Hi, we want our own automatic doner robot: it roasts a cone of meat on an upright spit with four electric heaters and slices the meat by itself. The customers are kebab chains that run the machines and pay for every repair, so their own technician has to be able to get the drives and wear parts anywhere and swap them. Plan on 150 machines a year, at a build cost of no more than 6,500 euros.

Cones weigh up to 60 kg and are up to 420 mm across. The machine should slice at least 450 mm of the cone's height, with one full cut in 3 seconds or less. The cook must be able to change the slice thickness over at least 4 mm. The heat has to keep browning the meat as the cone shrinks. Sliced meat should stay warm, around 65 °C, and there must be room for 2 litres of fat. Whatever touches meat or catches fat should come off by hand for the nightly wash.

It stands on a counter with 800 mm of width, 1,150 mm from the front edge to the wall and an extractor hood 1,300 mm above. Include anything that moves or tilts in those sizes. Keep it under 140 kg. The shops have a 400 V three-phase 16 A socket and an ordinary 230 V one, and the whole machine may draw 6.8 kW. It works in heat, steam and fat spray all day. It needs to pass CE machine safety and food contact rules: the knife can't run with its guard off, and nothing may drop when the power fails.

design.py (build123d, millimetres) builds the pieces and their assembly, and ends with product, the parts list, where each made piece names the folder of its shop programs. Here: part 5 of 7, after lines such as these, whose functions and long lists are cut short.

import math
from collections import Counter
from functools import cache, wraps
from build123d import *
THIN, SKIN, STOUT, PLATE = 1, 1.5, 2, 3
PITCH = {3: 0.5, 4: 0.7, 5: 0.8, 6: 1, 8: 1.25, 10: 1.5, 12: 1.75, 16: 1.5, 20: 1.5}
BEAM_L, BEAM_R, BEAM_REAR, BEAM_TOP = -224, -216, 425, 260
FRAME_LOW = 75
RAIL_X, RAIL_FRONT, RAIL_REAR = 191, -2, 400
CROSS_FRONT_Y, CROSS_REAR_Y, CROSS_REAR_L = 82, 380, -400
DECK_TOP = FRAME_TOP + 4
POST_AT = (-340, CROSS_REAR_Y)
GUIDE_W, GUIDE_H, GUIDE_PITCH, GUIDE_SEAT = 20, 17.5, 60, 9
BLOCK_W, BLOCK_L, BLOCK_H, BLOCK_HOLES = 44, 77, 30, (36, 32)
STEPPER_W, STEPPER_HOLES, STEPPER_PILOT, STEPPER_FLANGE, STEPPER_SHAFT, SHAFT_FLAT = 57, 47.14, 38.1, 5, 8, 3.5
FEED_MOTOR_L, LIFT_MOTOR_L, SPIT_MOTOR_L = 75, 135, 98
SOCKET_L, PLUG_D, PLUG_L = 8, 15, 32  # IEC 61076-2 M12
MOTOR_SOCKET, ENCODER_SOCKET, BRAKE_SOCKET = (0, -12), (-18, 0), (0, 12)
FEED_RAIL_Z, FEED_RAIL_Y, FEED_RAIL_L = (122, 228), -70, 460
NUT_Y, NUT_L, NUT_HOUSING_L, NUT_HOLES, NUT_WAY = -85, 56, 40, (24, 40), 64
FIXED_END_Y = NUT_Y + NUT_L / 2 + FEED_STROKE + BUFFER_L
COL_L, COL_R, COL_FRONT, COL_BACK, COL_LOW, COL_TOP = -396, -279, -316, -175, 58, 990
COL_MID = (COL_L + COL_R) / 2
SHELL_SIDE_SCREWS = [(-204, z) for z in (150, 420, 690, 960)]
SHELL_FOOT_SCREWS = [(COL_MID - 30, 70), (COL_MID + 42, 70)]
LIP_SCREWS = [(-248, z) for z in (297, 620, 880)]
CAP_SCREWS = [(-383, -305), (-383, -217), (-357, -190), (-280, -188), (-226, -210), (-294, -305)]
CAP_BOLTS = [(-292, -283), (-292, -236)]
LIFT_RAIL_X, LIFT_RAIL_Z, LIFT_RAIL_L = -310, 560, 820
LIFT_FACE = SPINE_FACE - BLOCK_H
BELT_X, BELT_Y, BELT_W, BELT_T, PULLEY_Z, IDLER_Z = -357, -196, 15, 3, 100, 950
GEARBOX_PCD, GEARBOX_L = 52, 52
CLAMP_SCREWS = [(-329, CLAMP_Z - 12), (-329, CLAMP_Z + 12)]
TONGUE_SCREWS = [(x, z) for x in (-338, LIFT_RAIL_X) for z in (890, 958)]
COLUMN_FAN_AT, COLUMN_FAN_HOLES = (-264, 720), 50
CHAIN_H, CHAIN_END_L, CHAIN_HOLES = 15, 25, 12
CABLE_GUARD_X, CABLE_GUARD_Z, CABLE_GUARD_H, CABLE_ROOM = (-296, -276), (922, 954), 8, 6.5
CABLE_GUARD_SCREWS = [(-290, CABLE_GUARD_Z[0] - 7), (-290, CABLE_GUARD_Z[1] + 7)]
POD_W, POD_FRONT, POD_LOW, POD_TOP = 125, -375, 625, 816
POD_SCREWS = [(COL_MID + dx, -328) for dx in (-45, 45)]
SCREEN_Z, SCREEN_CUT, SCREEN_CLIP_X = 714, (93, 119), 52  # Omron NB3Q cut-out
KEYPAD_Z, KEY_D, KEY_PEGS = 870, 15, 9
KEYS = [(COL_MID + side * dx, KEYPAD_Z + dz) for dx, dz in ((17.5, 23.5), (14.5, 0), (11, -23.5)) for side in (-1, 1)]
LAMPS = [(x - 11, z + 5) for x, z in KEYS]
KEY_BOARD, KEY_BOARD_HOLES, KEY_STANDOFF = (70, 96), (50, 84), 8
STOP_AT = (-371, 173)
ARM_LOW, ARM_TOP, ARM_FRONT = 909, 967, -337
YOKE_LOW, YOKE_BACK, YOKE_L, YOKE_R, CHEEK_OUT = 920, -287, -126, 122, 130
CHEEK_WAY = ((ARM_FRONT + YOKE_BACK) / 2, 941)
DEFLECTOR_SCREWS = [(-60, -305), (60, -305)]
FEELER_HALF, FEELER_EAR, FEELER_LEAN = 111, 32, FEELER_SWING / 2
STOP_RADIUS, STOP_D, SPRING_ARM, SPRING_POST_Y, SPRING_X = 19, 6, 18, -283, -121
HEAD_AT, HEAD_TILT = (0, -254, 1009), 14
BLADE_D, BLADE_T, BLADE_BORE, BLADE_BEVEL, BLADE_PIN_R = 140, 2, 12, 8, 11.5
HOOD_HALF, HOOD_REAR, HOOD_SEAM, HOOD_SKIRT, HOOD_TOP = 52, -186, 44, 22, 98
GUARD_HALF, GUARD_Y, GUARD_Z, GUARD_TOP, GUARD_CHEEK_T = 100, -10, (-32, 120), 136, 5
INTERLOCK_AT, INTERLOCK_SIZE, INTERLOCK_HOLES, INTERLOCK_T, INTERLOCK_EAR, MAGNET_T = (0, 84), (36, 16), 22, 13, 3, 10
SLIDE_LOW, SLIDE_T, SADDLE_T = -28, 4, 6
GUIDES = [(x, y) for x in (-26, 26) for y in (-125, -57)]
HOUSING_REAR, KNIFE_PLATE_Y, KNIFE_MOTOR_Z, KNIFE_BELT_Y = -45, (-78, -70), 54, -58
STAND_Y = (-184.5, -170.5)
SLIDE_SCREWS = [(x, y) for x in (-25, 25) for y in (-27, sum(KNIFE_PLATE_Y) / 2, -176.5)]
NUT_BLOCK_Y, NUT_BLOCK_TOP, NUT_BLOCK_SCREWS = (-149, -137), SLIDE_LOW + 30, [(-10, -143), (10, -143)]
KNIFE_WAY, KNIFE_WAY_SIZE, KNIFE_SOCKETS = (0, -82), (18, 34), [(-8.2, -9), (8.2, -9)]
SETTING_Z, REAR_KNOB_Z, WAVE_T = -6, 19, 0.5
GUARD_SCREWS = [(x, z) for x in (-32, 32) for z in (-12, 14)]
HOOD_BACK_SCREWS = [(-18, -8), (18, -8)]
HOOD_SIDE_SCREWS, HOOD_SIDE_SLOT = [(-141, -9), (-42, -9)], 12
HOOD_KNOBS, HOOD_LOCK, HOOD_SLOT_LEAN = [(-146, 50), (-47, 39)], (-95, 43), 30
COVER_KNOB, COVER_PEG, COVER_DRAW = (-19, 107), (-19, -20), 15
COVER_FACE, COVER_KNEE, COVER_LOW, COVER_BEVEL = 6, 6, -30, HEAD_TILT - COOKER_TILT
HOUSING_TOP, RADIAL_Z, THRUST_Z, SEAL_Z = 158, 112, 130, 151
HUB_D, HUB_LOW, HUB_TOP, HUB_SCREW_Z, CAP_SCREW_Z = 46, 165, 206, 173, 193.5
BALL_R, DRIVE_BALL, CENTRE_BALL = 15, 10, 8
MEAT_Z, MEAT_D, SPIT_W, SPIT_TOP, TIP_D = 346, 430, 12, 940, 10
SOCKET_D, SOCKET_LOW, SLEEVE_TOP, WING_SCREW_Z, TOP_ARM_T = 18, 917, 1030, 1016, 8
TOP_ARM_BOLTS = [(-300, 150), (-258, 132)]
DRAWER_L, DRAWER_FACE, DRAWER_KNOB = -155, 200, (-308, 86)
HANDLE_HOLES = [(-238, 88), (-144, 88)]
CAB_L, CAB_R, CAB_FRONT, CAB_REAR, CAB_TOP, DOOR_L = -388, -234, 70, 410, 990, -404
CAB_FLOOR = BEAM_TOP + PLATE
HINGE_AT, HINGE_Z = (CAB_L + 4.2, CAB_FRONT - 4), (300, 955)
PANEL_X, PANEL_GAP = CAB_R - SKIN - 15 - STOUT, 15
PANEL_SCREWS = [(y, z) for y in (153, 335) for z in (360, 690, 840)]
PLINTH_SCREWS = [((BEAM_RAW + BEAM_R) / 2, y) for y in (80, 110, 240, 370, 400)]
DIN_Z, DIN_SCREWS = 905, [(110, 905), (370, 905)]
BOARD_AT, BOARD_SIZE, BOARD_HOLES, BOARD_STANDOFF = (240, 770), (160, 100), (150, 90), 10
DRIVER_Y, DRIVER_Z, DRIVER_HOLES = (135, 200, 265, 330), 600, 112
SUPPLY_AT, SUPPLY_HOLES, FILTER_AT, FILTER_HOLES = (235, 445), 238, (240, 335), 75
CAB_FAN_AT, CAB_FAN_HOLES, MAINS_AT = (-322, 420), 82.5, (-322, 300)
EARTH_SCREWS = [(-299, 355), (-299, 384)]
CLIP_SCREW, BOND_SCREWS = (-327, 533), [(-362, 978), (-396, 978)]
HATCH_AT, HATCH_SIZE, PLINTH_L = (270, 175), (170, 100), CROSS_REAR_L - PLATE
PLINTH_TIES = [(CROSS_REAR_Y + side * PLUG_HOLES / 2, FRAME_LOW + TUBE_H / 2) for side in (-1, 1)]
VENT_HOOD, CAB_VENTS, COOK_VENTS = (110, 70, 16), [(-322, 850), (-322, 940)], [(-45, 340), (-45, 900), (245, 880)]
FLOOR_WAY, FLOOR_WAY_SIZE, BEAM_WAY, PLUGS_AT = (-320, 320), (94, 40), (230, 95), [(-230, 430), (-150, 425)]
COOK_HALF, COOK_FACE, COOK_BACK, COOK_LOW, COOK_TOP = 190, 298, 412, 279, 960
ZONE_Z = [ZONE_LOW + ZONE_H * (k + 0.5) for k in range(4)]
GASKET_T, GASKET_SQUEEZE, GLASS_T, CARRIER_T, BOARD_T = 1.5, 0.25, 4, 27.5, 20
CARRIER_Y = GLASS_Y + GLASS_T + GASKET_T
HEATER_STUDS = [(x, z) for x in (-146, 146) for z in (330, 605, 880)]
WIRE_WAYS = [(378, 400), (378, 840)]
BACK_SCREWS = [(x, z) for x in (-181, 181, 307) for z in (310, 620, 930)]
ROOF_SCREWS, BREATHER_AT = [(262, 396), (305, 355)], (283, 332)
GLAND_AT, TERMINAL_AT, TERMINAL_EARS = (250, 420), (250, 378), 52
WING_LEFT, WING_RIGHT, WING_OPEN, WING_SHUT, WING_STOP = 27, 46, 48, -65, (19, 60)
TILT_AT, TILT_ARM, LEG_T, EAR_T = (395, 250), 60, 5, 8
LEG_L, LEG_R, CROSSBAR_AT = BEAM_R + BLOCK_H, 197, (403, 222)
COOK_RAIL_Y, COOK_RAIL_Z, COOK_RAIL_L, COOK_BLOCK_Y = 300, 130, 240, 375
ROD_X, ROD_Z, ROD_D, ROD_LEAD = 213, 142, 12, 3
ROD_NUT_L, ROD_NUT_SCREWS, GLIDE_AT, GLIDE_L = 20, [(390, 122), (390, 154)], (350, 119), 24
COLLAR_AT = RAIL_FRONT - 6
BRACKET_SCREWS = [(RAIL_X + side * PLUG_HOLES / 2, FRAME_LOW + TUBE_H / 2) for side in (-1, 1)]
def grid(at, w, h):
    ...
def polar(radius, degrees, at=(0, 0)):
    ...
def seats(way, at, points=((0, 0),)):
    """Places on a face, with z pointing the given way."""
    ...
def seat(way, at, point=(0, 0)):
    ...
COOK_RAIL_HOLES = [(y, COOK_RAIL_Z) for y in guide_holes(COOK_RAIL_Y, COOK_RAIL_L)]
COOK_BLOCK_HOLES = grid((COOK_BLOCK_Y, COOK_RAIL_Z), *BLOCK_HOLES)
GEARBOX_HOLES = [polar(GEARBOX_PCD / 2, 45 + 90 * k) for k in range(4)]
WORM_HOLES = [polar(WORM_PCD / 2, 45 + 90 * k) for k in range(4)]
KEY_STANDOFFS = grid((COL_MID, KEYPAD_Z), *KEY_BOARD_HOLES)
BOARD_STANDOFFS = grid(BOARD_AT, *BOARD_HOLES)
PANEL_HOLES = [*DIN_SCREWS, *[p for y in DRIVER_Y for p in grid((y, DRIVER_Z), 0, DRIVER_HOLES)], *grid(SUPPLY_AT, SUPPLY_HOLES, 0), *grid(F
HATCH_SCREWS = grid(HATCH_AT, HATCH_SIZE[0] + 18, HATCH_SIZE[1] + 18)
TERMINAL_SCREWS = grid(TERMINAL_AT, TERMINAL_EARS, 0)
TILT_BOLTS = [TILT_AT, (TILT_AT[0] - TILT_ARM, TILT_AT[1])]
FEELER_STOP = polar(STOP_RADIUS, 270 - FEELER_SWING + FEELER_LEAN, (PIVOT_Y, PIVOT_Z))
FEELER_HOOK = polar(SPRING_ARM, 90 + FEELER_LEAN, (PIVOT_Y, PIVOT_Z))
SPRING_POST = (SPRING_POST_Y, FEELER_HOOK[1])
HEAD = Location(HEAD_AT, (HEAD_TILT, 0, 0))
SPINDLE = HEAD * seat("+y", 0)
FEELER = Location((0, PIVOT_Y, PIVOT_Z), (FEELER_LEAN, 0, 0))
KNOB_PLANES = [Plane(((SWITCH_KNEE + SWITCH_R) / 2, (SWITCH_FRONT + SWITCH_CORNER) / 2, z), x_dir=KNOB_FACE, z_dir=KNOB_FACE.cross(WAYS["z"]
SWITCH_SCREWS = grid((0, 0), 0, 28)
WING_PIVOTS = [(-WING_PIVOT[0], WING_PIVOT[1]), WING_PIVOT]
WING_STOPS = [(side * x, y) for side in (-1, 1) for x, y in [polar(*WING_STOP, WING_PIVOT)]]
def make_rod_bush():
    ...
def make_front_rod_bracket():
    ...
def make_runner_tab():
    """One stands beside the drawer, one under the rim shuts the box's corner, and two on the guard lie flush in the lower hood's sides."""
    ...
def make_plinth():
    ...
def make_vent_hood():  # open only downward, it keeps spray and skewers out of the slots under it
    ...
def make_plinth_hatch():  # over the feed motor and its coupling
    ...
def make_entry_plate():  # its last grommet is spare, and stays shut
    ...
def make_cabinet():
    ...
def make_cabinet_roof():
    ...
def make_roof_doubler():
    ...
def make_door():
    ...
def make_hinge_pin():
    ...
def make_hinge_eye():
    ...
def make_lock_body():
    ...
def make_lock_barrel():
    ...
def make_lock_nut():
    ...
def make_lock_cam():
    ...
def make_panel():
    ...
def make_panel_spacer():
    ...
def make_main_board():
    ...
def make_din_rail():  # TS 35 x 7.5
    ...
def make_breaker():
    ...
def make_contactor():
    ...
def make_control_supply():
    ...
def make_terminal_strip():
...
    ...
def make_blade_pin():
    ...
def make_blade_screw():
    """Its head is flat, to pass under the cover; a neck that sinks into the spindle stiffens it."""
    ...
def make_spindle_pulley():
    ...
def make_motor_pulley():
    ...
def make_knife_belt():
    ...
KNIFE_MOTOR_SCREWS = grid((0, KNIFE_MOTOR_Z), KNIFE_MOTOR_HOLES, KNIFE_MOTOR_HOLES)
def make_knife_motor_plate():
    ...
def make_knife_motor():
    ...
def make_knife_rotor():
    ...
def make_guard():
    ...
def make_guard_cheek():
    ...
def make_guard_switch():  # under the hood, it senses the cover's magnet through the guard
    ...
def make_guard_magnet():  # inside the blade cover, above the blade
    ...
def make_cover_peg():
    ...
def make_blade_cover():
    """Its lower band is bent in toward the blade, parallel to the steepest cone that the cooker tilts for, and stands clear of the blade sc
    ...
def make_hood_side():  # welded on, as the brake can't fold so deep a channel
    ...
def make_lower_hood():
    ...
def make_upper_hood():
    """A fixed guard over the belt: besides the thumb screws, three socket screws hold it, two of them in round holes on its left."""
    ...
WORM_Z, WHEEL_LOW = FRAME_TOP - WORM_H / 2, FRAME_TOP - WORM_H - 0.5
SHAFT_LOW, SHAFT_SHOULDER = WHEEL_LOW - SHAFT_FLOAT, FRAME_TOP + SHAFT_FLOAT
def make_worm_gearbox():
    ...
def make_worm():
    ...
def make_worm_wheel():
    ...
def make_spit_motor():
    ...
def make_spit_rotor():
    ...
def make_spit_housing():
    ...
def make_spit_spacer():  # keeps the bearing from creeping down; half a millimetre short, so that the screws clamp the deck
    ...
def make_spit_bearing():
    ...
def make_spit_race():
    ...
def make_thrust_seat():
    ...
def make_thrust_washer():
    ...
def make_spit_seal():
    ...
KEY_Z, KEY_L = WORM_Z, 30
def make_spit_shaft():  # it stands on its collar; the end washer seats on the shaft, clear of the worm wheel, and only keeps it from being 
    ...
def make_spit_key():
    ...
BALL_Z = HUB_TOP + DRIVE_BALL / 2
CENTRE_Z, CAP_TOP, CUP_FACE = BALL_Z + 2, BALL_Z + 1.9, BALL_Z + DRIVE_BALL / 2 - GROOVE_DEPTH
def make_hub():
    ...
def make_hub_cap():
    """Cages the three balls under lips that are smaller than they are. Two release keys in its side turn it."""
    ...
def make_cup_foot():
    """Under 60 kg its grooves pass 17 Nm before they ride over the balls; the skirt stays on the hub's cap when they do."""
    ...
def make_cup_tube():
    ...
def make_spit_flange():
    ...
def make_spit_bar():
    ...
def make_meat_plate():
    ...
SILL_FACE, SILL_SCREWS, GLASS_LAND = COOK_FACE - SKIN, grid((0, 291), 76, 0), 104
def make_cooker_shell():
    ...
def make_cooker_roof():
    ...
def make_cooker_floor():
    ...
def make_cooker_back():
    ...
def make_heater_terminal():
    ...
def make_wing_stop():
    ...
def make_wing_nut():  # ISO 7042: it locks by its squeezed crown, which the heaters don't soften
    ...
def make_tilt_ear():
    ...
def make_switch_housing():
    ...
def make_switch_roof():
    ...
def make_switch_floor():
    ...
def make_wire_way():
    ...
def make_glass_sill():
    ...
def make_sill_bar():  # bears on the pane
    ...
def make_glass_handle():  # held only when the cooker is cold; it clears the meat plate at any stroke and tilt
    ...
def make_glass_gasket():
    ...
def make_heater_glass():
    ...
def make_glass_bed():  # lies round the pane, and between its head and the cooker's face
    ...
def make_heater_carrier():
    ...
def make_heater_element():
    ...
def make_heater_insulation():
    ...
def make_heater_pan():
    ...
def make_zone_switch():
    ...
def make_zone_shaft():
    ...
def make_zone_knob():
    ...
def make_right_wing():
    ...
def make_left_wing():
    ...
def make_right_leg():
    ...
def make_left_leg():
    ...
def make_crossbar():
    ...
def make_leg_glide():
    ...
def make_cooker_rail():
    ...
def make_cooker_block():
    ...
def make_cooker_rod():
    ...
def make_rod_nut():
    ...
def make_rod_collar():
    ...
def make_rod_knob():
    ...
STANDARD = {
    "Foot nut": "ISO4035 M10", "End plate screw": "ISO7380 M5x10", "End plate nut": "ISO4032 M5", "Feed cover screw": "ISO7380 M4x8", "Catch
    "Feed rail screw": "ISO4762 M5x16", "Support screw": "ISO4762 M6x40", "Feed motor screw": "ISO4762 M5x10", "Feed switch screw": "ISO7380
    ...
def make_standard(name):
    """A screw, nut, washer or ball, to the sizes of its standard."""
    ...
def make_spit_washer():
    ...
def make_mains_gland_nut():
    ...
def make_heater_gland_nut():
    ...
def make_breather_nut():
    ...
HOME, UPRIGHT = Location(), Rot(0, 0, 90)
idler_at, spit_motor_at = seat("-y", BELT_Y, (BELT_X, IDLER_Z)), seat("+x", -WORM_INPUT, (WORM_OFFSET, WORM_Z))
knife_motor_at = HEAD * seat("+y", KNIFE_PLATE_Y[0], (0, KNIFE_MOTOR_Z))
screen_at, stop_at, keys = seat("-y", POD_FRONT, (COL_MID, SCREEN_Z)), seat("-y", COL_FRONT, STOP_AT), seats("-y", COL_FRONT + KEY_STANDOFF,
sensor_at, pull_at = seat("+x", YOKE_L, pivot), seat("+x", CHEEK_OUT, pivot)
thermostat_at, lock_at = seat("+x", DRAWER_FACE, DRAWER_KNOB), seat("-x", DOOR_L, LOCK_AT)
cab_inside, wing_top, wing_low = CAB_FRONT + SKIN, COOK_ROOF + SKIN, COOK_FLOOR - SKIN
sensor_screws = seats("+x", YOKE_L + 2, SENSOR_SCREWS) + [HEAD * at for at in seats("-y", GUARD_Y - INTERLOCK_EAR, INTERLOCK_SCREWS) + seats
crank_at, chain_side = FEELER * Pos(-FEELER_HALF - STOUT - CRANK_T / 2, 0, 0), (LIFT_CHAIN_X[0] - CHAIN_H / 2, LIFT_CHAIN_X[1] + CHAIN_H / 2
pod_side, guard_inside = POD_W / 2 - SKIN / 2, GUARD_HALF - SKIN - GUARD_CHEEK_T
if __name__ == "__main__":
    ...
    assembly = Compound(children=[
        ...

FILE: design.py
        *[at * make_standard("Shell side screw") for at in seats("-x", COL_L, SHELL_SIDE_SCREWS)],  # Shell side screw
        *[at * make_standard("Shell foot screw") for at in seats("-y", COL_FRONT, SHELL_FOOT_SCREWS)],  # Shell foot screw
        HOME * make_slot_lip(),  # Slot lip-1
        *[at * make_standard("Lip screw") for at in seats("+x", COL_R, LIP_SCREWS)],  # Lip screw
        HOME * make_column_cap(),  # Column cap-1
        *[at * make_standard("Cap screw") for at in seats("+z", COL_TOP + STOUT, CAP_SCREWS)],  # Cap screw
        *[at * make_standard("Cap bolt") for at in seats("+z", COL_TOP + STOUT, CAP_BOLTS)],  # Cap bolt
        seat("+x", SPINE_L, COLUMN_FAN_AT) * make_column_fan(),  # Column fan-1
        seat("-x", COL_L, COLUMN_FAN_AT) * make_column_filter(),  # Column filter-1
        *[at * make_standard("Column fan screw") for at in seats("-x", COL_L - 6, grid(COLUMN_FAN_AT, COLUMN_FAN_HOLES, COLUMN_FAN_HOLES))],  # Column fan screw
        HOME * make_pod(),  # Pod-1
        *[Pos(COL_MID + x, 0, 0) * make_pod_side() for x in (-pod_side, pod_side)],  # Pod side
        Pos(COL_MID, COL_FRONT, POD_LOW + SKIN) * make_pod_bracket(),  # Pod bracket-1
        Location((COL_MID, COL_FRONT, POD_TOP - SKIN), (0, 180, 0)) * make_pod_bracket(),  # Pod bracket-2
        *[at * make_standard("Pod screw") for at in seats("+z", POD_TOP, POD_SCREWS) + seats("-z", POD_LOW, POD_SCREWS)],  # Pod screw
        screen_at * make_touchscreen(),  # Touchscreen-1
        screen_at * make_screen_front(),  # Screen front-1
        screen_at * make_screen_display(),  # Screen display-1
        *[screen_at * Rot(0, 0, turn) * make_screen_clip() for turn in (0, 180)],  # Screen clip
        *[screen_at * at * make_standard("Screen screw") for at in seats("-z", -SKIN - 20, grid((0, 0), 2 * SCREEN_CLIP_X, 0))],  # Screen screw
        seat("-y", COL_FRONT, (COL_MID, KEYPAD_Z)) * make_keypad_film(),  # Keypad film-1
        *[at * make_key_seal() for at in seats("-y", COL_FRONT, KEYS)],  # Key seal
        *[at * make_lamp_lens() for at in seats("-y", COL_FRONT, LAMPS)],  # Lamp lens
        seat("-y", COL_FRONT + KEY_STANDOFF + 1.6, (COL_MID, KEYPAD_Z)) * make_key_board(),  # Key board-1
        *[at * make_standard("Key standoff") for at in seats("+y", COL_FRONT, KEY_STANDOFFS)],  # Key standoff
        *[at * make_standard("Key board screw") for at in seats("+y", COL_FRONT + KEY_STANDOFF + 1.6, KEY_STANDOFFS)],  # Key board screw
        keys[0] * make_power_key(),  # Power key-1
        keys[1] * make_slice_key(),  # Slice key-1
        keys[2] * make_carve_key(),  # Carve key-1
        keys[3] * make_cook_key(),  # Cook key-1
        *[at * make_turn_key() for at in keys[4:]],  # Turn key
        stop_at * make_stop_plate(),  # Stop plate-1
        stop_at * make_stop_body(),  # Stop body-1
        stop_at * make_stop_head(),  # Stop head-1
        seat("+y", COL_FRONT + SKIN, STOP_AT) * make_stop_nut(),  # Stop nut-1

        HOME * make_tongue(),  # Tongue-1
        HOME * make_arm_bracket(),  # Arm bracket-1
        HOME * make_cable_guard(),  # Cable guard-1
        *[at * make_standard("Cable guard screw") for at in seats("-y", TONGUE_FACE - CABLE_GUARD_H, CABLE_GUARD_SCREWS)],  # Cable guard screw
        *[at * make_standard("Tongue screw") for at in seats("-y", TONGUE_FACE, TONGUE_SCREWS)],  # Tongue screw
        *[Pos(0, 0, z) * make_arm_plate() for z in (ARM_LOW, ARM_TOP - STOUT)],  # Arm plate
        HOME * make_arm_front(),  # Arm front-1
        HOME * make_arm_back(),  # Arm back-1
        HOME * make_left_cheek(),  # Left cheek-1
        seat("+x", ARM_R, CHEEK_WAY) * make_cheek_grommet(),  # Cheek grommet-1
        HOME * make_right_cheek(),  # Right cheek-1
        HOME * make_yoke(),  # Yoke-1
        HOME * make_yoke_back(),  # Yoke back-1
        HOME * make_yoke_floor(),  # Yoke floor-1
        HOME * make_deflector(),  # Deflector-1
        *[at * make_standard("Deflector screw") for at in seats("-z", YOKE_LOW - PLATE - SKIN, DEFLECTOR_SCREWS)],  # Deflector screw
        HEAD * make_saddle(),  # Saddle-1
        HEAD * Pos(*KNIFE_WAY, SLIDE_LOW - SADDLE_T) * make_saddle_grommet(),  # Saddle grommet-1
        HEAD * make_saddle_nose(),  # Saddle nose-1
        FEELER * make_feeler(),  # Feeler-1
        FEELER * Pos(-FEELER_HALF - STOUT / 2, 0, 0) * make_left_ear(),  # Left ear-1
        FEELER * Pos(FEELER_HALF + STOUT / 2, 0, 0) * make_right_ear(),  # Right ear-1
        sensor_at * make_angle_sensor(),  # Angle sensor-1
        sensor_at * Rot(0, 0, FEELER_LEAN) * make_sensor_shaft(),  # Sensor shaft-1
        *[at * make_standard("Sensor screw") for at in sensor_screws],  # Sensor screw
        seat("+x", ARM_R, FEELER_STOP) * make_feeler_stop(),  # Feeler stop-1
        seat("+x", ARM_R + 12, SPRING_POST) * make_standard("Spring post"),  # Spring post-1
        seat("+x", YOKE_L, SPRING_POST) * make_standard("Spring post nut"),  # Spring post nut-1
        crank_at * make_feeler_crank(),  # Feeler crank-1
        crank_at * seat("+y", 7.5) * make_standard("Crank screw"),  # Crank screw-1
        seat("+x", SPRING_X, FEELER_HOOK) * make_spring_hook(),  # Spring hook-1
        seat("+y", SPRING_POST_Y + 1.5, (SPRING_X, FEELER_HOOK[1])) * make_feeler_spring(),  # Feeler spring-1
        pull_at * make_pull_barrel(),  # Pull barrel-1
        pull_at * make_pull_pin(),  # Pull pin-1
        pull_at * Pos(0, 0, 5) * make_pull_spring(),  # Pull spring-1
        pull_at * Pos(0, 0, BARREL_L) * make_pull_knob(),  # Pull knob-1

        HEAD * make_knife_slide(),  # Knife slide-1
        *[HEAD * at * make_standard("Slide screw") for at in seats("-z", SLIDE_LOW + 0.12, SLIDE_SCREWS)],  # Slide screw
        *[HEAD * at * make_guide_bush() for at in seats("+z", SLIDE_LOW, GUIDES)],  # Guide bush
        *[HEAD * at * make_standard("Guide screw") for at in seats("+z", SLIDE_LOW + 6, GUIDES)],  # Guide screw
        HEAD * make_thickness_nut(),  # Thickness nut-1
        *[HEAD * at * make_standard("Thickness nut screw") for at in seats("+z", NUT_BLOCK_TOP, NUT_BLOCK_SCREWS)],  # Thickness nut screw
        HEAD * seat("-y", HOOD_REAR, (0, SETTING_Z)) * make_thickness_washer(),  # Thickness washer-1
        HEAD * seat("-y", HOOD_REAR - WAVE_T, (0, SETTING_Z)) * make_thickness_screw(),  # Thickness screw-1
        HEAD * seat("+y", STAND_Y[1] + 0.05, (0, SETTING_Z)) * UPRIGHT * make_standard("Thickness clip"),  # Thickness clip-1
        HEAD * make_knob_stand(),  # Knob stand-1
        HEAD * make_spindle_housing(),  # Spindle housing-1
        *[SPINDLE * Pos(0, 0, y) * make_spindle_bearing() for y in (HOUSING_REAR, GUARD_Y - 15)],  # Spindle bearing
        *[SPINDLE * Pos(0, 0, y) * make_spindle_race() for y in (HOUSING_REAR, GUARD_Y - 15)],  # Spindle race
        SPINDLE * make_bearing_spacer(),  # Bearing spacer-1
        SPINDLE * make_race_spacer(),  # Race spacer-1
        SPINDLE * Pos(0, 0, GUARD_Y - 7) * make_spindle_seal(),  # Spindle seal-1
        SPINDLE * make_spindle(),  # Spindle-1
        SPINDLE * Pos(BLADE_PIN_R, 0, -BLADE_T - 4) * make_blade_pin(),  # Blade pin-1
        SPINDLE * make_blade(),  # Blade-1
        SPINDLE * make_blade_screw(),  # Blade screw-1
        HEAD * seat("-y", KNIFE_BELT_Y) * make_spindle_pulley(),  # Spindle pulley-1
        HEAD * seat("-y", KNIFE_BELT_Y, (0, KNIFE_MOTOR_Z)) * make_motor_pulley(),  # Motor pulley-1
        HEAD * seat("+x", 9.5, (KNIFE_BELT_Y - 8.5, 0)) * make_standard("Spindle pulley screw"),  # Spindle pulley screw-1
        HEAD * seat("+x", SHAFT_FLAT + 5, (KNIFE_BELT_Y - 8.5, KNIFE_MOTOR_Z)) * make_standard("Motor pulley screw"),  # Motor pulley screw-1
        HEAD * Pos(0, KNIFE_BELT_Y, 0) * make_knife_belt(),  # Knife belt-1
        HEAD * make_knife_motor_plate(),  # Knife motor plate-1
        knife_motor_at * make_knife_motor(),  # Knife motor-1
        knife_motor_at * make_knife_rotor(),  # Knife rotor-1
        *[HEAD * at * make_standard("Knife motor screw") for at in seats("+y", KNIFE_PLATE_Y[1], KNIFE_MOTOR_SCREWS)],  # Knife motor screw
        HEAD * make_guard(),  # Guard-1
        *[HEAD * Pos(side * (guard_inside + GUARD_CHEEK_T / 2), 0, 0) * make_guard_cheek() for side in (1, -1)],  # Guard cheek
        HEAD * Pos(HOOD_HALF - SKIN, GUARD_Y, SLIDE_LOW + 1) * make_runner_tab(),  # Runner tab-3
        HEAD * Pos(-HOOD_HALF, GUARD_Y, SLIDE_LOW + 1) * make_runner_tab(),  # Runner tab-4
        HEAD * seat("-y", GUARD_Y, INTERLOCK_AT) * make_guard_switch(),  # Guard switch-1
        *[HEAD * at * make_standard("Guard screw") for at in seats("+y", GUARD_Y + PLATE, GUARD_SCREWS)],  # Guard screw
        HEAD * make_blade_cover(),  # Blade cover-1
        HEAD * seat("-y", COVER_FACE - SKIN, INTERLOCK_AT) * make_guard_magnet(),  # Guard magnet-1
        *[HEAD * at * make_cover_peg() for at in (seat("+x", guard_inside, COVER_PEG), seat("-x", -guard_inside, COVER_PEG))],  # Cover peg
        HEAD * make_lower_hood(),  # Lower hood-1
        HEAD * make_hood_side(),  # Hood side-1
        *[HEAD * at * make_standard("Hood nut") for at in seats("-x", HOOD_HALF - SKIN, HOOD_KNOBS) + seats("+x", SKIN - HOOD_HALF, HOOD_KNOBS)],  # Hood nut
        *[HEAD * at * make_standard("Hood back screw") for at in seats("-y", HOOD_REAR, HOOD_BACK_SCREWS) + seats("+x", HOOD_HALF + SKIN, [HOOD_LOCK])],  # Hood back screw
        *[HEAD * at * make_standard("Hood side screw") for at in seats("+x", HOOD_HALF, HOOD_SIDE_SCREWS) + seats("-x", -HOOD_HALF, HOOD_SIDE_SCREWS)],  # Hood side screw
        HEAD * make_upper_hood(),  # Upper hood-1
        *[HEAD * at * make_standard("Hood peg") for at in seats("-x", -HOOD_HALF - SKIN, HOOD_KNOBS)],  # Hood peg
        *[HEAD * at * make_thumb_screw() for at in seats("+x", HOOD_HALF + SKIN, HOOD_KNOBS)],  # Thumb screw
        HEAD * seat("+x", GUARD_HALF, COVER_KNOB) * make_thumb_screw(),  # Thumb screw-3
        HEAD * seat("-x", -GUARD_HALF, COVER_KNOB) * make_thumb_screw(),  # Thumb screw-4
        HEAD * seat("-y", HOOD_REAR, (0, REAR_KNOB_Z)) * make_thumb_screw(),  # Thumb screw-5

        Pos(0, 0, WORM_Z) * make_worm_gearbox(),  # Worm gearbox-1
        spit_motor_at * make_worm(),  # Worm-1
        Pos(0, 0, WORM_Z) * make_worm_wheel(),  # Worm wheel-1
        spit_motor_at * make_spit_motor(),  # Spit motor-1
        spit_motor_at * make_spit_rotor(),  # Spit rotor-1
        *[spit_motor_at * at * make_standard("Spit motor screw") for at in seats("-z", -STEPPER_FLANGE, grid((0, 0), STEPPER_HOLES, STEPPER_HOLES))],  # Spit motor screw
        HOME * make_spit_housing(),  # Spit housing-1
        *[at * make_standard("Spit housing screw") for at in seats("+z", DECK_TOP + 8, WORM_HOLES)],  # Spit housing screw
        Pos(0, 0, RADIAL_Z) * make_spit_bearing(),  # Spit bearing-1
        Pos(0, 0, RADIAL_Z) * make_spit_race(),  # Spit race-1
        HOME * make_spit_spacer(),  # Spit spacer-1
        Pos(0, 0, THRUST_Z) * make_thrust_seat(),  # Thrust seat-1
        Pos(0, 0, THRUST_Z) * make_thrust_washer(),  # Thrust washer-1
        Pos(0, 0, SEAL_Z) * make_spit_seal(),  # Spit seal-1
        HOME * make_spit_shaft(),  # Spit shaft-1
        Pos(0, 0, KEY_Z) * make_spit_key(),  # Spit key-1
        seat("-z", SHAFT_LOW) * make_spit_washer(),  # Spit washer-1
        seat("-z", SHAFT_LOW - 1.6) * make_standard("Spit end screw"),  # Spit end screw-1
        HOME * make_hub(),  # Hub-1
        seat("+x", 21, (0, HUB_SCREW_Z)) * make_standard("Hub screw"),  # Hub screw-1
        HOME * make_hub_cap(),  # Hub cap-1
        *[at * make_standard("Hub cap screw") for at in (seat("+y", HUB_D / 2 + 2.5, (0, CAP_SCREW_Z)), seat("-y", -HUB_D / 2 - 2.5, (0, CAP_SCREW_Z)))],  # Hub cap screw
        *[Pos(0, y, BALL_Z) * make_standard("Drive ball") for y in (-BALL_R, BALL_R)],  # Drive ball
        Pos(0, 0, CENTRE_Z) * make_standard("Centre ball"),  # Centre ball-1
        HOME * make_cup_foot(),  # Cup foot-1
        HOME * make_cup_tube(),  # Cup tube-1
        HOME * make_spit_flange(),  # Spit flange-1
        HOME * make_spit_bar(),  # Spit bar-1
        Pos(0, 0, MEAT_Z) * make_meat_plate(),  # Meat plate-1
        HOME * make_top_arm(),  # Top arm-1
        *[at * make_standard("Top arm bolt") for at in seats("+z", CAB_TOP + TOP_ARM_T, TOP_ARM_BOLTS)],  # Top arm bolt
        Pos(0, 0, CAB_TOP) * make_socket_sleeve(),  # Socket sleeve-1
        Pos(0, 0, SOCKET_LOW) * make_socket_pin(),  # Socket pin-1
        Pos(0, 0, SOCKET_LOW) * make_socket_bush(),  # Socket bush-1
        seat("+x", SOCKET_D / 2, (0, WING_SCREW_Z)) * UPRIGHT * make_wing_screw(),  # Wing screw-1

        HOME * make_plinth(),  # Plinth-1
        HOME * make_entry_plate(),  # Entry plate-1
        HOME * make_plinth_hatch(),  # Plinth hatch-1
        *[at * make_standard("Hatch nut") for at in seats("+x", CROSS_REAR_L, HATCH_SCREWS)],  # Hatch nut
        *[at * make_standard("Hatch screw") for at in seats("-x", PLINTH_L - SKIN, HATCH_SCREWS)],  # Hatch screw
        *[at * make_standard("Plinth screw") for at in seats("+z", CAB_FLOOR, PLINTH_SCREWS)],  # Plinth screw
        *[at * make_standard("Plinth tie screw") for at in seats("-x", PLINTH_L, PLINTH_TIES)],  # Plinth tie screw
        seat("+z", CAB_FLOOR, POST_AT) * make_standard("Post screw"),  # Post screw-1
        HOME * make_cabinet(),  # Cabinet-1
        *[at * Rot(0, 0, 180) * make_vent_hood() for at in seats("+y", CAB_REAR, CAB_VENTS) + seats("+y", COOK_BACK + THIN, COOK_VENTS)],  # Vent hood
        HOME * make_cabinet_roof(),  # Cabinet roof-1
        HOME * make_roof_doubler(),  # Roof doubler-1
        HOME * make_door(),  # Door-1
        *[Pos(*HINGE_AT, z) * make_hinge_pin() for z in HINGE_Z],  # Hinge pin
        *[Pos(*HINGE_AT, z) * make_hinge_eye() for z in HINGE_Z],  # Hinge eye
        lock_at * make_lock_body(),  # Lock body-1
        lock_at * make_lock_barrel(),  # Lock barrel-1
        lock_at * make_lock_nut(),  # Lock nut-1
        lock_at * make_lock_cam(),  # Lock cam-1
        lock_at * seat("-z", -19.5) * make_standard("Lock screw"),  # Lock screw-1
        seat("-y", CAB_FRONT, BOND_SCREWS[1]) * make_standard("Door earth screw"),  # Door earth screw-1
        seat("+y", CAB_FRONT + THIN, BOND_SCREWS[1]) * make_standard("Door earth nut"),  # Door earth nut-1
        *[at * make_standard("Earth screw") for at in seats("-y", CAB_FRONT, [CLIP_SCREW, BOND_SCREWS[0]])],  # Earth screw
        *[at * make_standard("Earth nut") for at in seats("+y", cab_inside, [CLIP_SCREW, BOND_SCREWS[0]])],  # Earth nut
        seat("+y", cab_inside, (EARTH_SCREWS[0][0], (EARTH_SCREWS[0][1] + EARTH_SCREWS[1][1]) / 2)) * make_earth_bar(),  # Earth bar-1
        *[at * make_standard("Earth bar screw") for at in seats("-y", CAB_FRONT, EARTH_SCREWS)],  # Earth bar screw
        HOME * make_panel(),  # Panel-1
        *[at * make_standard("Device nut") for at in seats("+x", PANEL_X + STOUT, PANEL_HOLES)],  # Device nut
        *[at * make_panel_spacer() for at in seats("-x", CAB_R - SKIN, PANEL_SCREWS)],  # Panel spacer
        *[at * make_standard("Spacer screw") for at in seats("+x", CAB_R, PANEL_SCREWS)],  # Spacer screw
        *[at * make_standard("Panel screw") for at in seats("-x", PANEL_X, PANEL_SCREWS)],  # Panel screw
        seat("-x", PANEL_X, (BOARD_AT[0], DIN_Z)) * make_din_rail(),  # Din rail-1
        seat("-x", PANEL_X, (135, DIN_Z)) * make_breaker(),  # Breaker-1
        seat("-x", PANEL_X, (190, DIN_Z)) * make_contactor(),  # Contactor-1
        seat("-x", PANEL_X, (255, DIN_Z)) * make_control_supply(),  # Control supply-1
        seat("-x", PANEL_X, (325, DIN_Z)) * make_terminal_strip(),  # Terminal strip-1
        *[seat("-x", PANEL_X, (y, DRIVER_Z)) * UPRIGHT * make_stepper_driver() for y in DRIVER_Y[:3]],  # Stepper driver
        seat("-x", PANEL_X, (DRIVER_Y[3], DRIVER_Z)) * UPRIGHT * make_knife_driver(),  # Knife driver-1
        seat("-x", PANEL_X, SUPPLY_AT) * make_drive_supply(),  # Drive supply-1
        seat("-x", PANEL_X, FILTER_AT) * make_mains_filter(),  # Mains filter-1
        *[at * make_standard("Device screw") for at in seats("-x", PANEL_X - THIN, PANEL_HOLES[:2]) + seats("-x", PANEL_X - STOUT, PANEL_HOLES[2:])],  # Device screw
        seat("-x", PANEL_X + STOUT - BOARD_STANDOFF, BOARD_AT) * make_main_board(),  # Main board-1
        *[at * make_standard("Board standoff") for at in seats("-x", PANEL_X + STOUT, BOARD_STANDOFFS)],  # Board standoff
        *[at * make_standard("Board screw") for at in seats("-x", PANEL_X + STOUT - BOARD_STANDOFF - 1.6, BOARD_STANDOFFS)],  # Board screw

        seat("-y", CAB_REAR - SKIN, CAB_FAN_AT) * make_cabinet_fan(),  # Cabinet fan-1
        seat("+y", CAB_REAR, CAB_FAN_AT) * make_cabinet_filter(),  # Cabinet filter-1
        *[at * make_standard("Cabinet fan screw") for at in seats("+y", CAB_REAR + 6, grid(CAB_FAN_AT, CAB_FAN_HOLES, CAB_FAN_HOLES))],  # Cabinet fan screw
        seat("+y", CAB_REAR, MAINS_AT) * make_mains_gland(),  # Mains gland-1
        seat("-y", CAB_REAR - SKIN, MAINS_AT) * make_mains_gland_nut(),  # Mains gland nut-1
        seat("-x", PLUGS_AT[0][0], (PLUGS_AT[0][1], 18)) * make_mains_plug(),  # Mains plug-1
        seat("+x", PLUGS_AT[1][0], (PLUGS_AT[1][1], 30)) * make_heater_plug(),  # Heater plug-1

        seat("+x", BEAM_R, (COOK_RAIL_Y, COOK_RAIL_Z)) * make_cooker_rail(),  # Cooker rail-1
        *[at * make_standard("Cooker rail screw") for at in seats("+x", BEAM_R + GUIDE_SEAT, COOK_RAIL_HOLES)],  # Cooker rail screw
        seat("+x", BEAM_R, (COOK_BLOCK_Y, COOK_RAIL_Z)) * make_cooker_block(),  # Cooker block-1
        HOME * make_left_leg(),  # Left leg-1
        HOME * make_right_leg(),  # Right leg-1
        seat("+x", 0, CROSSBAR_AT) * make_crossbar(),  # Crossbar-1
        *[at * make_standard("Leg screw") for at in seats("+x", LEG_L + LEG_T, COOK_BLOCK_HOLES)],  # Leg screw
        HOME * make_leg_glide(),  # Leg glide-1
        seat("+x", LEG_R + LEG_T, GLIDE_AT) * make_standard("Glide screw"),  # Glide screw-1
        HOME * make_rod_nut(),  # Rod nut-1
        *[at * make_standard("Rod nut screw") for at in seats("-x", LEG_R, ROD_NUT_SCREWS)],  # Rod nut screw
        seat("+y", 0, (ROD_X, ROD_Z)) * make_cooker_rod(),  # Cooker rod-1
        seat("+y", COLLAR_AT, (ROD_X, ROD_Z)) * make_rod_collar(),  # Rod collar-1
        seat("+x", ROD_X + 10, (COLLAR_AT + 5, ROD_Z)) * make_standard("Collar screw"),  # Collar screw-1
        HOME * make_front_rod_bracket(),  # Front rod bracket-1
        *[seat("+y", y, (ROD_X, ROD_Z)) * make_rod_bush() for y in (RAIL_FRONT - 10, RAIL_REAR)],  # Rod bush
        *[at * make_standard("Bracket screw") for at in seats("-y", RAIL_FRONT - 10, BRACKET_SCREWS)],  # Bracket screw
        seat("-y", RAIL_FRONT - 10.1, (ROD_X, ROD_Z)) * make_rod_knob(),  # Rod knob-1
        seat("+x", ROD_X + 11, (RAIL_FRONT - 20.1, ROD_Z)) * make_standard("Rod knob screw"),  # Rod knob screw-1
        HOME * make_cooker_shell(),  # Cooker shell-1
        HOME * make_cooker_floor(),  # Cooker floor-1
        HOME * make_cooker_roof(),  # Cooker roof-1
        *[Pos(x, 0, 0) * make_tilt_ear() for x in (LEG_L - EAR_T, LEG_R - EAR_T)],  # Tilt ear
        *[seat("+x", x + LEG_T, TILT_BOLTS[0]) * make_standard("Tilt pivot") for x in (LEG_L, LEG_R)],  # Tilt pivot
        *[seat("+x", x + LEG_T, TILT_BOLTS[1]) * make_standard("Tilt clamp") for x in (LEG_L, LEG_R)],  # Tilt clamp
        HOME * make_switch_housing(),  # Switch housing-1
        HOME * make_switch_floor(),  # Switch floor-1
        HOME * make_switch_roof(),  # Switch roof-1
        *[at * make_wire_way() for at in seats("+x", 0, WIRE_WAYS)],  # Wire way
        HOME * make_glass_handle(),  # Glass handle-1
        HOME * make_glass_sill(),  # Glass sill-1
        HOME * make_sill_bar(),  # Sill bar-1
        *[at * make_standard("Sill nut") for at in seats("+y", COOK_FACE + SKIN, SILL_SCREWS)],  # Sill nut
        *[at * make_standard("Sill screw") for at in seats("-y", SILL_FACE, SILL_SCREWS)],  # Sill screw
        Pos(0, CARRIER_Y - GASKET_T, 0) * make_glass_gasket(),  # Glass gasket-1
        HOME * make_heater_glass(),  # Heater glass-1
        HOME * make_glass_bed(),  # Glass bed-1
        *[Pos(0, CARRIER_Y, z) * make_heater_carrier() for z in ZONE_Z],  # Heater carrier
        *[Pos(0, CARRIER_Y, z) * make_heater_element() for z in ZONE_Z],  # Heater element
        HOME * make_heater_insulation(),  # Heater insulation-1
        HOME * make_heater_pan(),  # Heater pan-1
        *[at * make_standard("Heater stud") for at in seats("+y", COOK_FACE, HEATER_STUDS)],  # Heater stud
        *[at * make_standard("Heater nut") for at in seats("+y", COOK_FACE + SKIN + THIN, HEATER_STUDS)],  # Heater nut
        *[plane.location * make_zone_switch() for plane in KNOB_PLANES],  # Zone switch
        *[plane.location * make_zone_shaft() for plane in KNOB_PLANES],  # Zone shaft
        *[plane.location * make_zone_knob() for plane in KNOB_PLANES],  # Zone knob
        *[plane.location * at * make_standard("Zone switch screw") for plane in KNOB_PLANES for at in seats("+z", 0, SWITCH_SCREWS)],  # Zone switch screw
        *[at * make_standard("Roof screw") for at in seats("+z", COOK_TOP + STOUT, ROOF_SCREWS)],  # Roof screw
        *[at * make_standard("Roof nut") for at in seats("-z", COOK_TOP, ROOF_SCREWS)],  # Roof nut
        seat("-z", COOK_LOW - STOUT, BREATHER_AT) * make_breather(),  # Breather-1
        seat("+y", COOK_BACK + THIN, GLAND_AT) * make_heater_gland(),  # Heater gland-1
        seat("-y", COOK_BACK, GLAND_AT) * make_heater_gland_nut(),  # Heater gland nut-1
        seat("+z", COOK_LOW, BREATHER_AT) * make_breather_nut(),  # Breather nut-1
        seat("-y", COOK_BACK, TERMINAL_AT) * make_heater_terminal(),  # Heater terminal-1
        *[at * make_standard("Terminal screw") for at in seats("+y", COOK_BACK + THIN, TERMINAL_SCREWS)],  # Terminal screw
        *[at * make_standard("Terminal nut") for at in seats("-y", COOK_BACK - 6, TERMINAL_SCREWS)],  # Terminal nut
        *[at * make_standard("Back nut") for at in [*seats("-y", COOK_BACK - SKIN, BACK_SCREWS), HEAD * seat("-x", HOOD_HALF - SKIN, HOOD_LOCK)]],  # Back nut
        HOME * make_cooker_back(),  # Cooker back-1
        *[at * make_standard("Back screw") for at in seats("+y", COOK_BACK + THIN, BACK_SCREWS)],  # Back screw
        Location((*WING_PIVOTS[0], 0), (0, 0, -WING_LEFT)) * make_left_wing(),  # Left wing-1
        Location((*WING_PIVOTS[1], 0), (0, 0, WING_RIGHT)) * make_right_wing(),  # Right wing-1
        *[at * make_standard("Wing washer") for at in seats("+z", wing_top, WING_PIVOTS) + seats("-z", wing_low, WING_PIVOTS)],  # Wing washer
        *[at * make_standard("Wing bolt") for at in seats("+z", wing_top + 0.5, WING_PIVOTS) + seats("-z", wing_low - 0.5, WING_PIVOTS)],  # Wing bolt
        *[at * make_wing_nut() for at in seats("-z", COOK_TOP, WING_PIVOTS) + seats("+z", COOK_LOW, WING_PIVOTS)],  # Wing nut
        *[at * make_wing_stop() for at in seats("+z", COOK_TOP, WING_STOPS)],  # Wing stop
    ])

    names = Counter()
    placed = {}
    for child in assembly.children:
        names[child.label] += 1
        placed[f"{child.label}-{names[child.label]}"] = child.location

    def every(listed):
        """The copies of a list of pieces; a name with a number stands for that copy alone."""
        return [copy for name in listed.split(", ") for copy in ([name] if name in placed else [f"{name}-{k + 1}" for k in range(names[name])])]

    def made(listed, material, finish):
        return {name: {"folder": name.lower().replace(" ", "_"), "material": material, "finish": finish} for name in listed.split(", ")}

    def bought(name, finish, material, grams, *threads):
        return {"bought": name, "finish": finish, "material": material, "grams": grams, "threads": [one for many in threads for one in many]}

    def thread(axis, a, b, d, points=((0, 0),), male=False, pitch=None):
        ends = zip(seats("+" + axis, a, points), seats("+" + axis, b, points))
        return [{"male": male, "d": d, "pitch": pitch or PITCH[d], "from": list(p.position), "to": list(q.position)} for p, q in ends]

    def sockets(length, *points):
        return thread("z", -length - SOCKET_L, -length, 12, points, male=True, pitch=1)

    def joined(how, listed, to):
        return [[copy, other, how] for copy in every(listed) for other in every(to)]

    def paired(how, listed, to):
        return [[copy, other, how] for copy, other in zip(every(listed), every(to))]

    def joint(name, kind, on, at, axis, **more):
        return {"name": name, "type": kind, "on": on, "moves": name, "at": list(at), "axis": list(axis), **more}

    def stop(name, at, *between):
        return {"joint": name, "at": at, "between": list(between)}

    def head(x, y, z):
        return list((HEAD * Pos(x, y, z)).position)

    def put(listed, way, travel):
        """One step a piece, all its copies at once."""
        return [{"put": [name] if name[0] == "@" else every(name), "from": list(way), "travel": travel} for name in listed.split(", ")]

    def unit(listed, way, travel):
        """The parts of one bought unit go in together."""
        return [{"put": every(listed), "from": list(way), "travel": travel}]

    def screw(listed, travel=45, sense=1):
        """Each goes in along its own axis."""
        steps = {}
        for copy in every(listed):
            way = tuple(round(sense * v, 4) + 0.0 for v in Plane(placed[copy]).z_dir)
            steps.setdefault((copy.rsplit("-", 1)[0], way), []).append(copy)
        return [{"put": copies, "from": list(way), "travel": travel} for (_, way), copies in steps.items()]

    def group(name, first, *steps):
        return [{"group": name, "steps": [{"put": every(first)}, *[step for many in steps for step in many]]}]

    def way_in(listed, *moves):
        return [{"put": [name] if name[0] == "@" else every(name), "path": [list(move) for move in moves]} for name in listed.split(", ")]

    def rail_screws(name, blocks, shift, travel):
        """Those under the blocks go in with the blocks pushed aside."""
        under = [copy for copy in every(name) if any((placed[copy].position - placed[block].position).length < BLOCK_L / 2 + 7 for block in every(blocks))]
        free = [copy for copy in every(name) if copy not in under]
        return screw(", ".join(free), travel) + [{**step, "aside": {block: list(shift) for block in every(blocks)}} for step in screw(", ".join(under), travel)]

    def cable(d, *runs, finish="black rubber"):
        """Each run is a body and the corners that the cable rounds on it; between two runs it hangs free."""
        through = []
        for body, *corners in runs:
            points = [Vector(*corner) for corner in corners]
            ways = [(q - p).normalized() for p, q in zip(points, points[1:])]
            marks = [(points[0], ways[0])]
            for point, before, after in zip(points[1:], ways, ways[1:]):
                reach = 3.4 * d * math.tan(math.radians(before.get_angle(after)) / 2)
                marks += [(point - before * reach, before), (point + after * reach, after)]
            through += [[body, list(point), list(way)] for point, way in [*marks, (points[-1], ways[-1])]]
        return {"d": d, "finish": finish, "through": through}

    RIGHT, LEFT, BACK, FRONT, UP, DOWN = (1, 0, 0), (-1, 0, 0), (0, 1, 0), (0, -1, 0), (0, 0, 1), (0, 0, -1)
    AHEAD, ABOVE = polar(1, HEAD_TILT), polar(1, 90 + HEAD_TILT)
    TO_MEAT, FROM_MEAT, HEAD_UP = (0, *AHEAD), (0, -AHEAD[0], -AHEAD[1]), (0, *ABOVE)
    KNOB_WAY = tuple(KNOB_PLANES[0].z_dir)
    INOX, STEEL, ALLOY, BLACK, GREY = "stainless steel 304", "steel", "aluminium", "black plastic", "grey plastic"
    BRUSHED = "stainless steel"

    FEED_GUIDE, LIFT_GUIDE, COOKER_GUIDE = (f"linear guide HGR20 x {length} with HGH20CA blocks" for length in (FEED_RAIL_L, LIFT_RAIL_L, COOK_RAIL_L))
    BALL_SCREW, LEAD_SCREW = "ball screw SFS1620 with nut housing, ends machined for BK12 and BF12", "lead screw Tr12x3, stainless, with bronze-lined block nut"
    FEED_STEPPER = "closed-loop stepper motor NEMA 23, 48 V 2 A 0.6 Nm, 1000-line encoder"
    SPIT_STEPPER = "closed-loop stepper motor NEMA 23, 48 V 4 A 2 Nm, 1000-line encoder"
    LIFT_STEPPER = "closed-loop stepper motor NEMA 23, 48 V 4 A 3 Nm, 1000-line encoder, 24 V power-off brake 2 Nm"
    KNIFE_MOTOR = "brushless motor 57 mm, 48 V 125 W, 0.4 Nm at 3000 rpm, Hall sensors"
    PLANETARY, WORM_GEAR = "planetary gearbox PLE60, 3:1, keyed 14 mm shaft", "worm gearbox NMRV030, 30:1, for NEMA 23"
    SENSOR, SCREEN = "magnetic angle sensor, 12 bit, 5 V, IP67, 6 mm D shaft on two bearings", "touchscreen 3.5 inch, 24 V 5 W, RS-485"
    STOP, LOCK, HINGE = "emergency stop button 22 mm, turn to release, 2 NC, 24 V 3 A", "cam lock 19 x 16", "weld-on hinge 32 mm, stainless"
    ZONE_SWITCH, THERMOSTAT = "rotary switch off-low-high with energy regulator, 230 V 13 A, T150", "capillary thermostat 30-90 C, 230 V 16 A"
    HEATER = "radiant heating element 230 V 1500 W in a ceramic carrier"
    GUARD_SWITCH = "coded magnetic safety switch, two separate reed contacts, 24 V 1 A, closed within 8 mm, IP69K"
    SPRING_CATCH = "spring catch, stainless, leaf 22 x 0.4"
    FIXED_SUPPORT, END_SWITCH = "screw support BK12 with its two angular-contact bearings", "inductive proximity sensor, flat, 24 V, 5 mm range"
    block_threads = thread("z", BLOCK_H, BLOCK_H - 8, 5, grid((0, 0), *BLOCK_HOLES))
    stepper_holes = grid((0, 0), STEPPER_HOLES, STEPPER_HOLES)
    chain_threads = thread("z", 0, 3.8, 3, grid((0, 0), CHAIN_HOLES, 0))
    switch_threads = thread("z", -SKIN, -9, 4, SWITCH_SCREWS)

    pieces = {
        **made("Feed beam, Feed motor plate, Side rail, Outlet pad, Front cross member, Rear cross member, Rail plug, Rear rod bracket, Front rod bracket, Deck, Tray bearer, Foot boss, Plinth post, "
               "Feed end plate, Feed cover, Tray box, Tray box back, Front rim, Right rim, Left rim, Rim lip, Rim tab, Runner, Pan stop, Drawer stop, Runner tab, Drawer, Drawer front, Meat pan, Strainer, Pan lid, "
               "Rear tray, Tray collar, Plinth, Plinth hatch, Cabinet, Cabinet roof, Roof doubler, Door, Top arm, Socket sleeve, Socket pin, "
               "Spine, Column floor, Cap frame, Column cap, Column shell, Slot lip, Shield, Buffer shelf, Idler guard, Loop bracket, Duct, Pod, Pod side, Pod bracket, "
               "Tongue, Arm bracket, Arm plate, Arm front, Arm back, Left cheek, Feeler stop, Right cheek, Yoke, Yoke back, Yoke floor, Deflector, Saddle, Saddle nose, Feeler, Left ear, Right ear, "
               "Pull barrel, Pull pin, Feeler spring, Pull spring, Knife slide, Thickness screw, Thumb screw, Spindle, Blade screw, Guard, Guard cheek, Blade cover, Lower hood, Hood side, Upper hood, "
               "Spit shaft, Hub, Hub cap, Cup foot, Cup tube, Spit flange, Spit bar, Meat plate, "
               "Cooker shell, Cooker roof, Cooker floor, Cooker back, Tilt ear, Switch housing, Switch roof, Switch floor, Wire way, Glass handle, Heater pan, "
               "Right wing, Left wing, Right leg, Left leg, Crossbar, "
               "Rail stop, Chain shelf, Box side, Pan end, Vent hood, Spine tube, Feeler crank, Glass sill, Sill bar, Tray cleat", INOX, BRUSHED),
        **made("Feed carriage, Lift carriage, Spindle housing, Bearing spacer, Race spacer, Knife motor plate, Knob stand, Spit housing, Spit spacer, Hot plate", "aluminium 6061-T6", ALLOY),
        **made("Guide bush, Thickness nut", "phosphor bronze", "bronze"),
        **made("Blade", "stainless steel 420", BRUSHED),
        **made("Panel, Switch flag, Feed flag", "galvanised steel DX51D", "zinc steel"),
        **made("Slot strip", "aluminium 6061-T6", "black paint"),
        **made("Top buffer, Leg glide, Cable guard", "acetal (POM)", BLACK),
        **made("Keypad film", "PET", "#b9bcc2 plastic"),
        **made("Main board, Key board", "FR4", "green plastic"),
        **{name: {"bought": size, "finish": BRUSHED} for name, size in STANDARD.items()},
        "Strip screw": {"bought": STANDARD["Strip screw"], "finish": "blackened steel"},

        "Foot": bought("levelling foot 42 mm, M10 x 45, rubber pad", BLACK, "PA6", 70, thread("z", 26, FRAME_LOW - 4, 10, male=True)),
        "Tray catch": bought(SPRING_CATCH, BRUSHED, INOX, 7, thread("z", 0, 4, 3, grid((0, 0), 10, 0))),
        "Catch leaf": {**bought(SPRING_CATCH, BRUSHED, "stainless spring steel 301", 1.4), "flexible": True},
        "Drawer handle": bought("bridge handle 94 mm, M6 inserts", BLACK, "PA6-GF30", 45, thread("x", DRAWER_FACE, DRAWER_FACE + 11, 6, HANDLE_HOLES)),
        "Warmer": bought("self-adhesive heating mat 230 V 150 W with thermal fuse", "#a8402c plastic", "silicone", 150),
        "Drawer grommet": bought("strain-relief grommet 12 mm", "black rubber", "rubber", 1),
        "Thermostat": bought(THERMOSTAT, GREY, STEEL, 60, switch_threads),
        "Thermostat shaft": bought(THERMOSTAT, STEEL, STEEL, 8),
        "Thermostat knob": bought("control knob 42 mm for a 6 mm D shaft", BLACK, "PA6-GF30", 14),
        "Warmer outlet": bought("appliance outlet with plug, 230 V 10 A, IP54", "#c9ced3 plastic", "PA6", 45),
        "Feed rail": bought(FEED_GUIDE, STEEL, STEEL, 1020),
        "Feed block": bought(FEED_GUIDE, STEEL, STEEL, 300, block_threads),
        "Lift rail": bought(LIFT_GUIDE, STEEL, STEEL, 1810),
        "Lift block": bought(LIFT_GUIDE, STEEL, STEEL, 300, block_threads),
        "Cooker rail": bought(COOKER_GUIDE, STEEL, STEEL, 530),
        "Cooker block": bought(COOKER_GUIDE, STEEL, STEEL, 300, block_threads),
        "Ball screw": bought(BALL_SCREW, STEEL, STEEL, 540, thread("z", FIXED_END_Y + 25, FIXED_END_Y + 45, 12, male=True, pitch=1)),
        "Screw nut": bought("bearing lock nut RN12, M12x1", "blackened steel", STEEL, 25, thread("z", 0, 14, 12, pitch=1)),
        "Ball nut": bought(BALL_SCREW, STEEL, STEEL, 400, thread("x", -20, -10, 5, grid((0, 0), *NUT_HOLES))),
        "Free support": bought("screw support BF12 with its bearing", "blackened steel", STEEL, 300),
        "Fixed support": bought(FIXED_SUPPORT, "blackened steel", STEEL, 370),
        "Fixed race": bought(FIXED_SUPPORT, STEEL, STEEL, 40),
        "Feed buffer": bought("buffer ring 32 x 18 x 12", "black rubber", "rubber", 8),
        "Feed coupling": bought("flexible beam coupling 25 x 30, clamp hubs, bores 8 and 10", ALLOY, ALLOY, 35),
        "Feed motor": bought(FEED_STEPPER, "black paint", STEEL, 520, sockets(FEED_MOTOR_L, MOTOR_SOCKET, ENCODER_SOCKET)),
        "Feed rotor": bought(FEED_STEPPER, STEEL, STEEL, 200),
        "Spit motor": bought(SPIT_STEPPER, "black paint", STEEL, 900, sockets(SPIT_MOTOR_L, MOTOR_SOCKET, ENCODER_SOCKET)),
        "Spit rotor": bought(SPIT_STEPPER, STEEL, STEEL, 400),
        "Lift motor": bought(LIFT_STEPPER, "black paint", STEEL, 1450, sockets(LIFT_MOTOR_L, MOTOR_SOCKET, ENCODER_SOCKET, BRAKE_SOCKET)),
        "Lift rotor": bought(LIFT_STEPPER, STEEL, STEEL, 450),
        "Feed switch": bought(END_SWITCH, "orange plastic", "PBT-GF30", 10),
        "Lift switch": bought(END_SWITCH, "orange plastic", "PBT-GF30", 10),
        "Lift gearbox": bought(PLANETARY, ALLOY, STEEL, 650, thread("z", 0, -10, 5, GEARBOX_HOLES), thread("z", -GEARBOX_L, 10 - GEARBOX_L, 5, stepper_holes)),
        "Lift sun": bought(PLANETARY, STEEL, STEEL, 40),
        "Lift output": bought(PLANETARY, STEEL, STEEL, 200),
        "Lift pulley": bought("timing pulley HTD 5M, 24 teeth, keyed 14 mm bore", ALLOY, ALLOY, 55, thread("x", 9.3, 14, 4, [(0, BELT_W / 2 + 5.5)])),
        "Idler": bought("toothed idler pulley HTD 5M, 24 teeth, on ball bearings", ALLOY, ALLOY, 55),
        "Idler sleeve": bought("toothed idler pulley HTD 5M, 24 teeth, on ball bearings", STEEL, STEEL, 25),
        "Lift belt": bought("timing belt HTD 1820-5M-15", "black rubber", "rubber", 100),
        "Belt clamp": bought("belt clamp for HTD 5M-15", ALLOY, ALLOY, 45, thread("y", LIFT_FACE, LIFT_FACE + 12, 4, CLAMP_SCREWS)),
        "Lift buffer": bought("rubber buffer 24 mm with M6 stud", "#8f8d55 plastic", "rubber", 20, thread("z", 0, -6, 6, male=True)),
        "Column vent": bought("drain vent M12", BRUSHED, INOX, 45, thread("z", 0, -11, 12, male=True)),
        "Column fan": bought("fan 60 mm, 24 V 1.5 W", BLACK, "PBT-GF30", 45, thread("z", 0, 15, 4, grid((0, 0), COLUMN_FAN_HOLES, COLUMN_FAN_HOLES))),
        "Column filter": bought("air filter 110 x 93 with fleece", GREY, "ABS", 35),
        "Cabinet fan": bought("fan 92 mm, 24 V 3 W", BLACK, "PBT-GF30", 95, thread("z", 0, 25, 4, grid((0, 0), CAB_FAN_HOLES, CAB_FAN_HOLES))),
        "Cabinet filter": bought("air filter 120 x 115 with fleece", GREY, "ABS", 50),
        "Touchscreen": bought(SCREEN, "#c4c4c4 plastic", "ABS", 270),
        "Screen clip": bought("panel mounting bracket for the touchscreen", BLACK, "PA6", 4, thread("z", -18, -10, 4, [(SCREEN_CLIP_X, 0)])),
        "Screen front": bought(SCREEN, "#3c3c3e plastic", "PET", 10),
        "Screen display": bought(SCREEN, "#9aa0a0 plastic", "glass", 30),
        **{f"{name} key": bought(f"tactile switch 12 x 12 with a {colour} cap", f"{colour} plastic", "PA6", 2)
           for name, colour in (("Power", "red"), ("Slice", "yellow"), ("Carve", "green"), ("Cook", "brown"), ("Turn", "orange"))},
        "Stop plate": bought("legend plate for a 22 mm emergency stop", "yellow plastic", "PC", 2),
        "Stop body": bought(STOP, BLACK, "PA6", 45, thread("z", 0, -18, 22, male=True, pitch=1)),
        "Stop head": bought(STOP, "red plastic", "PA6", 15),
        "Stop nut": bought("ring nut M22x1", BLACK, "PA6", 3, thread("z", 0, 7, 22, pitch=1)),
        "Angle sensor": bought(SENSOR, BLACK, "PA6-GF30", 25),
        "Sensor shaft": bought(SENSOR, BRUSHED, INOX, 8),
        "Pull knob": bought("ball knob DIN 319, 25 mm, M6", BLACK, "bakelite", 10, thread("z", 0, 13, 6)),
        "Spindle bearing": {"bought": "BEARING 6001"},
        "Spindle race": {"bought": "BEARING 6001"},
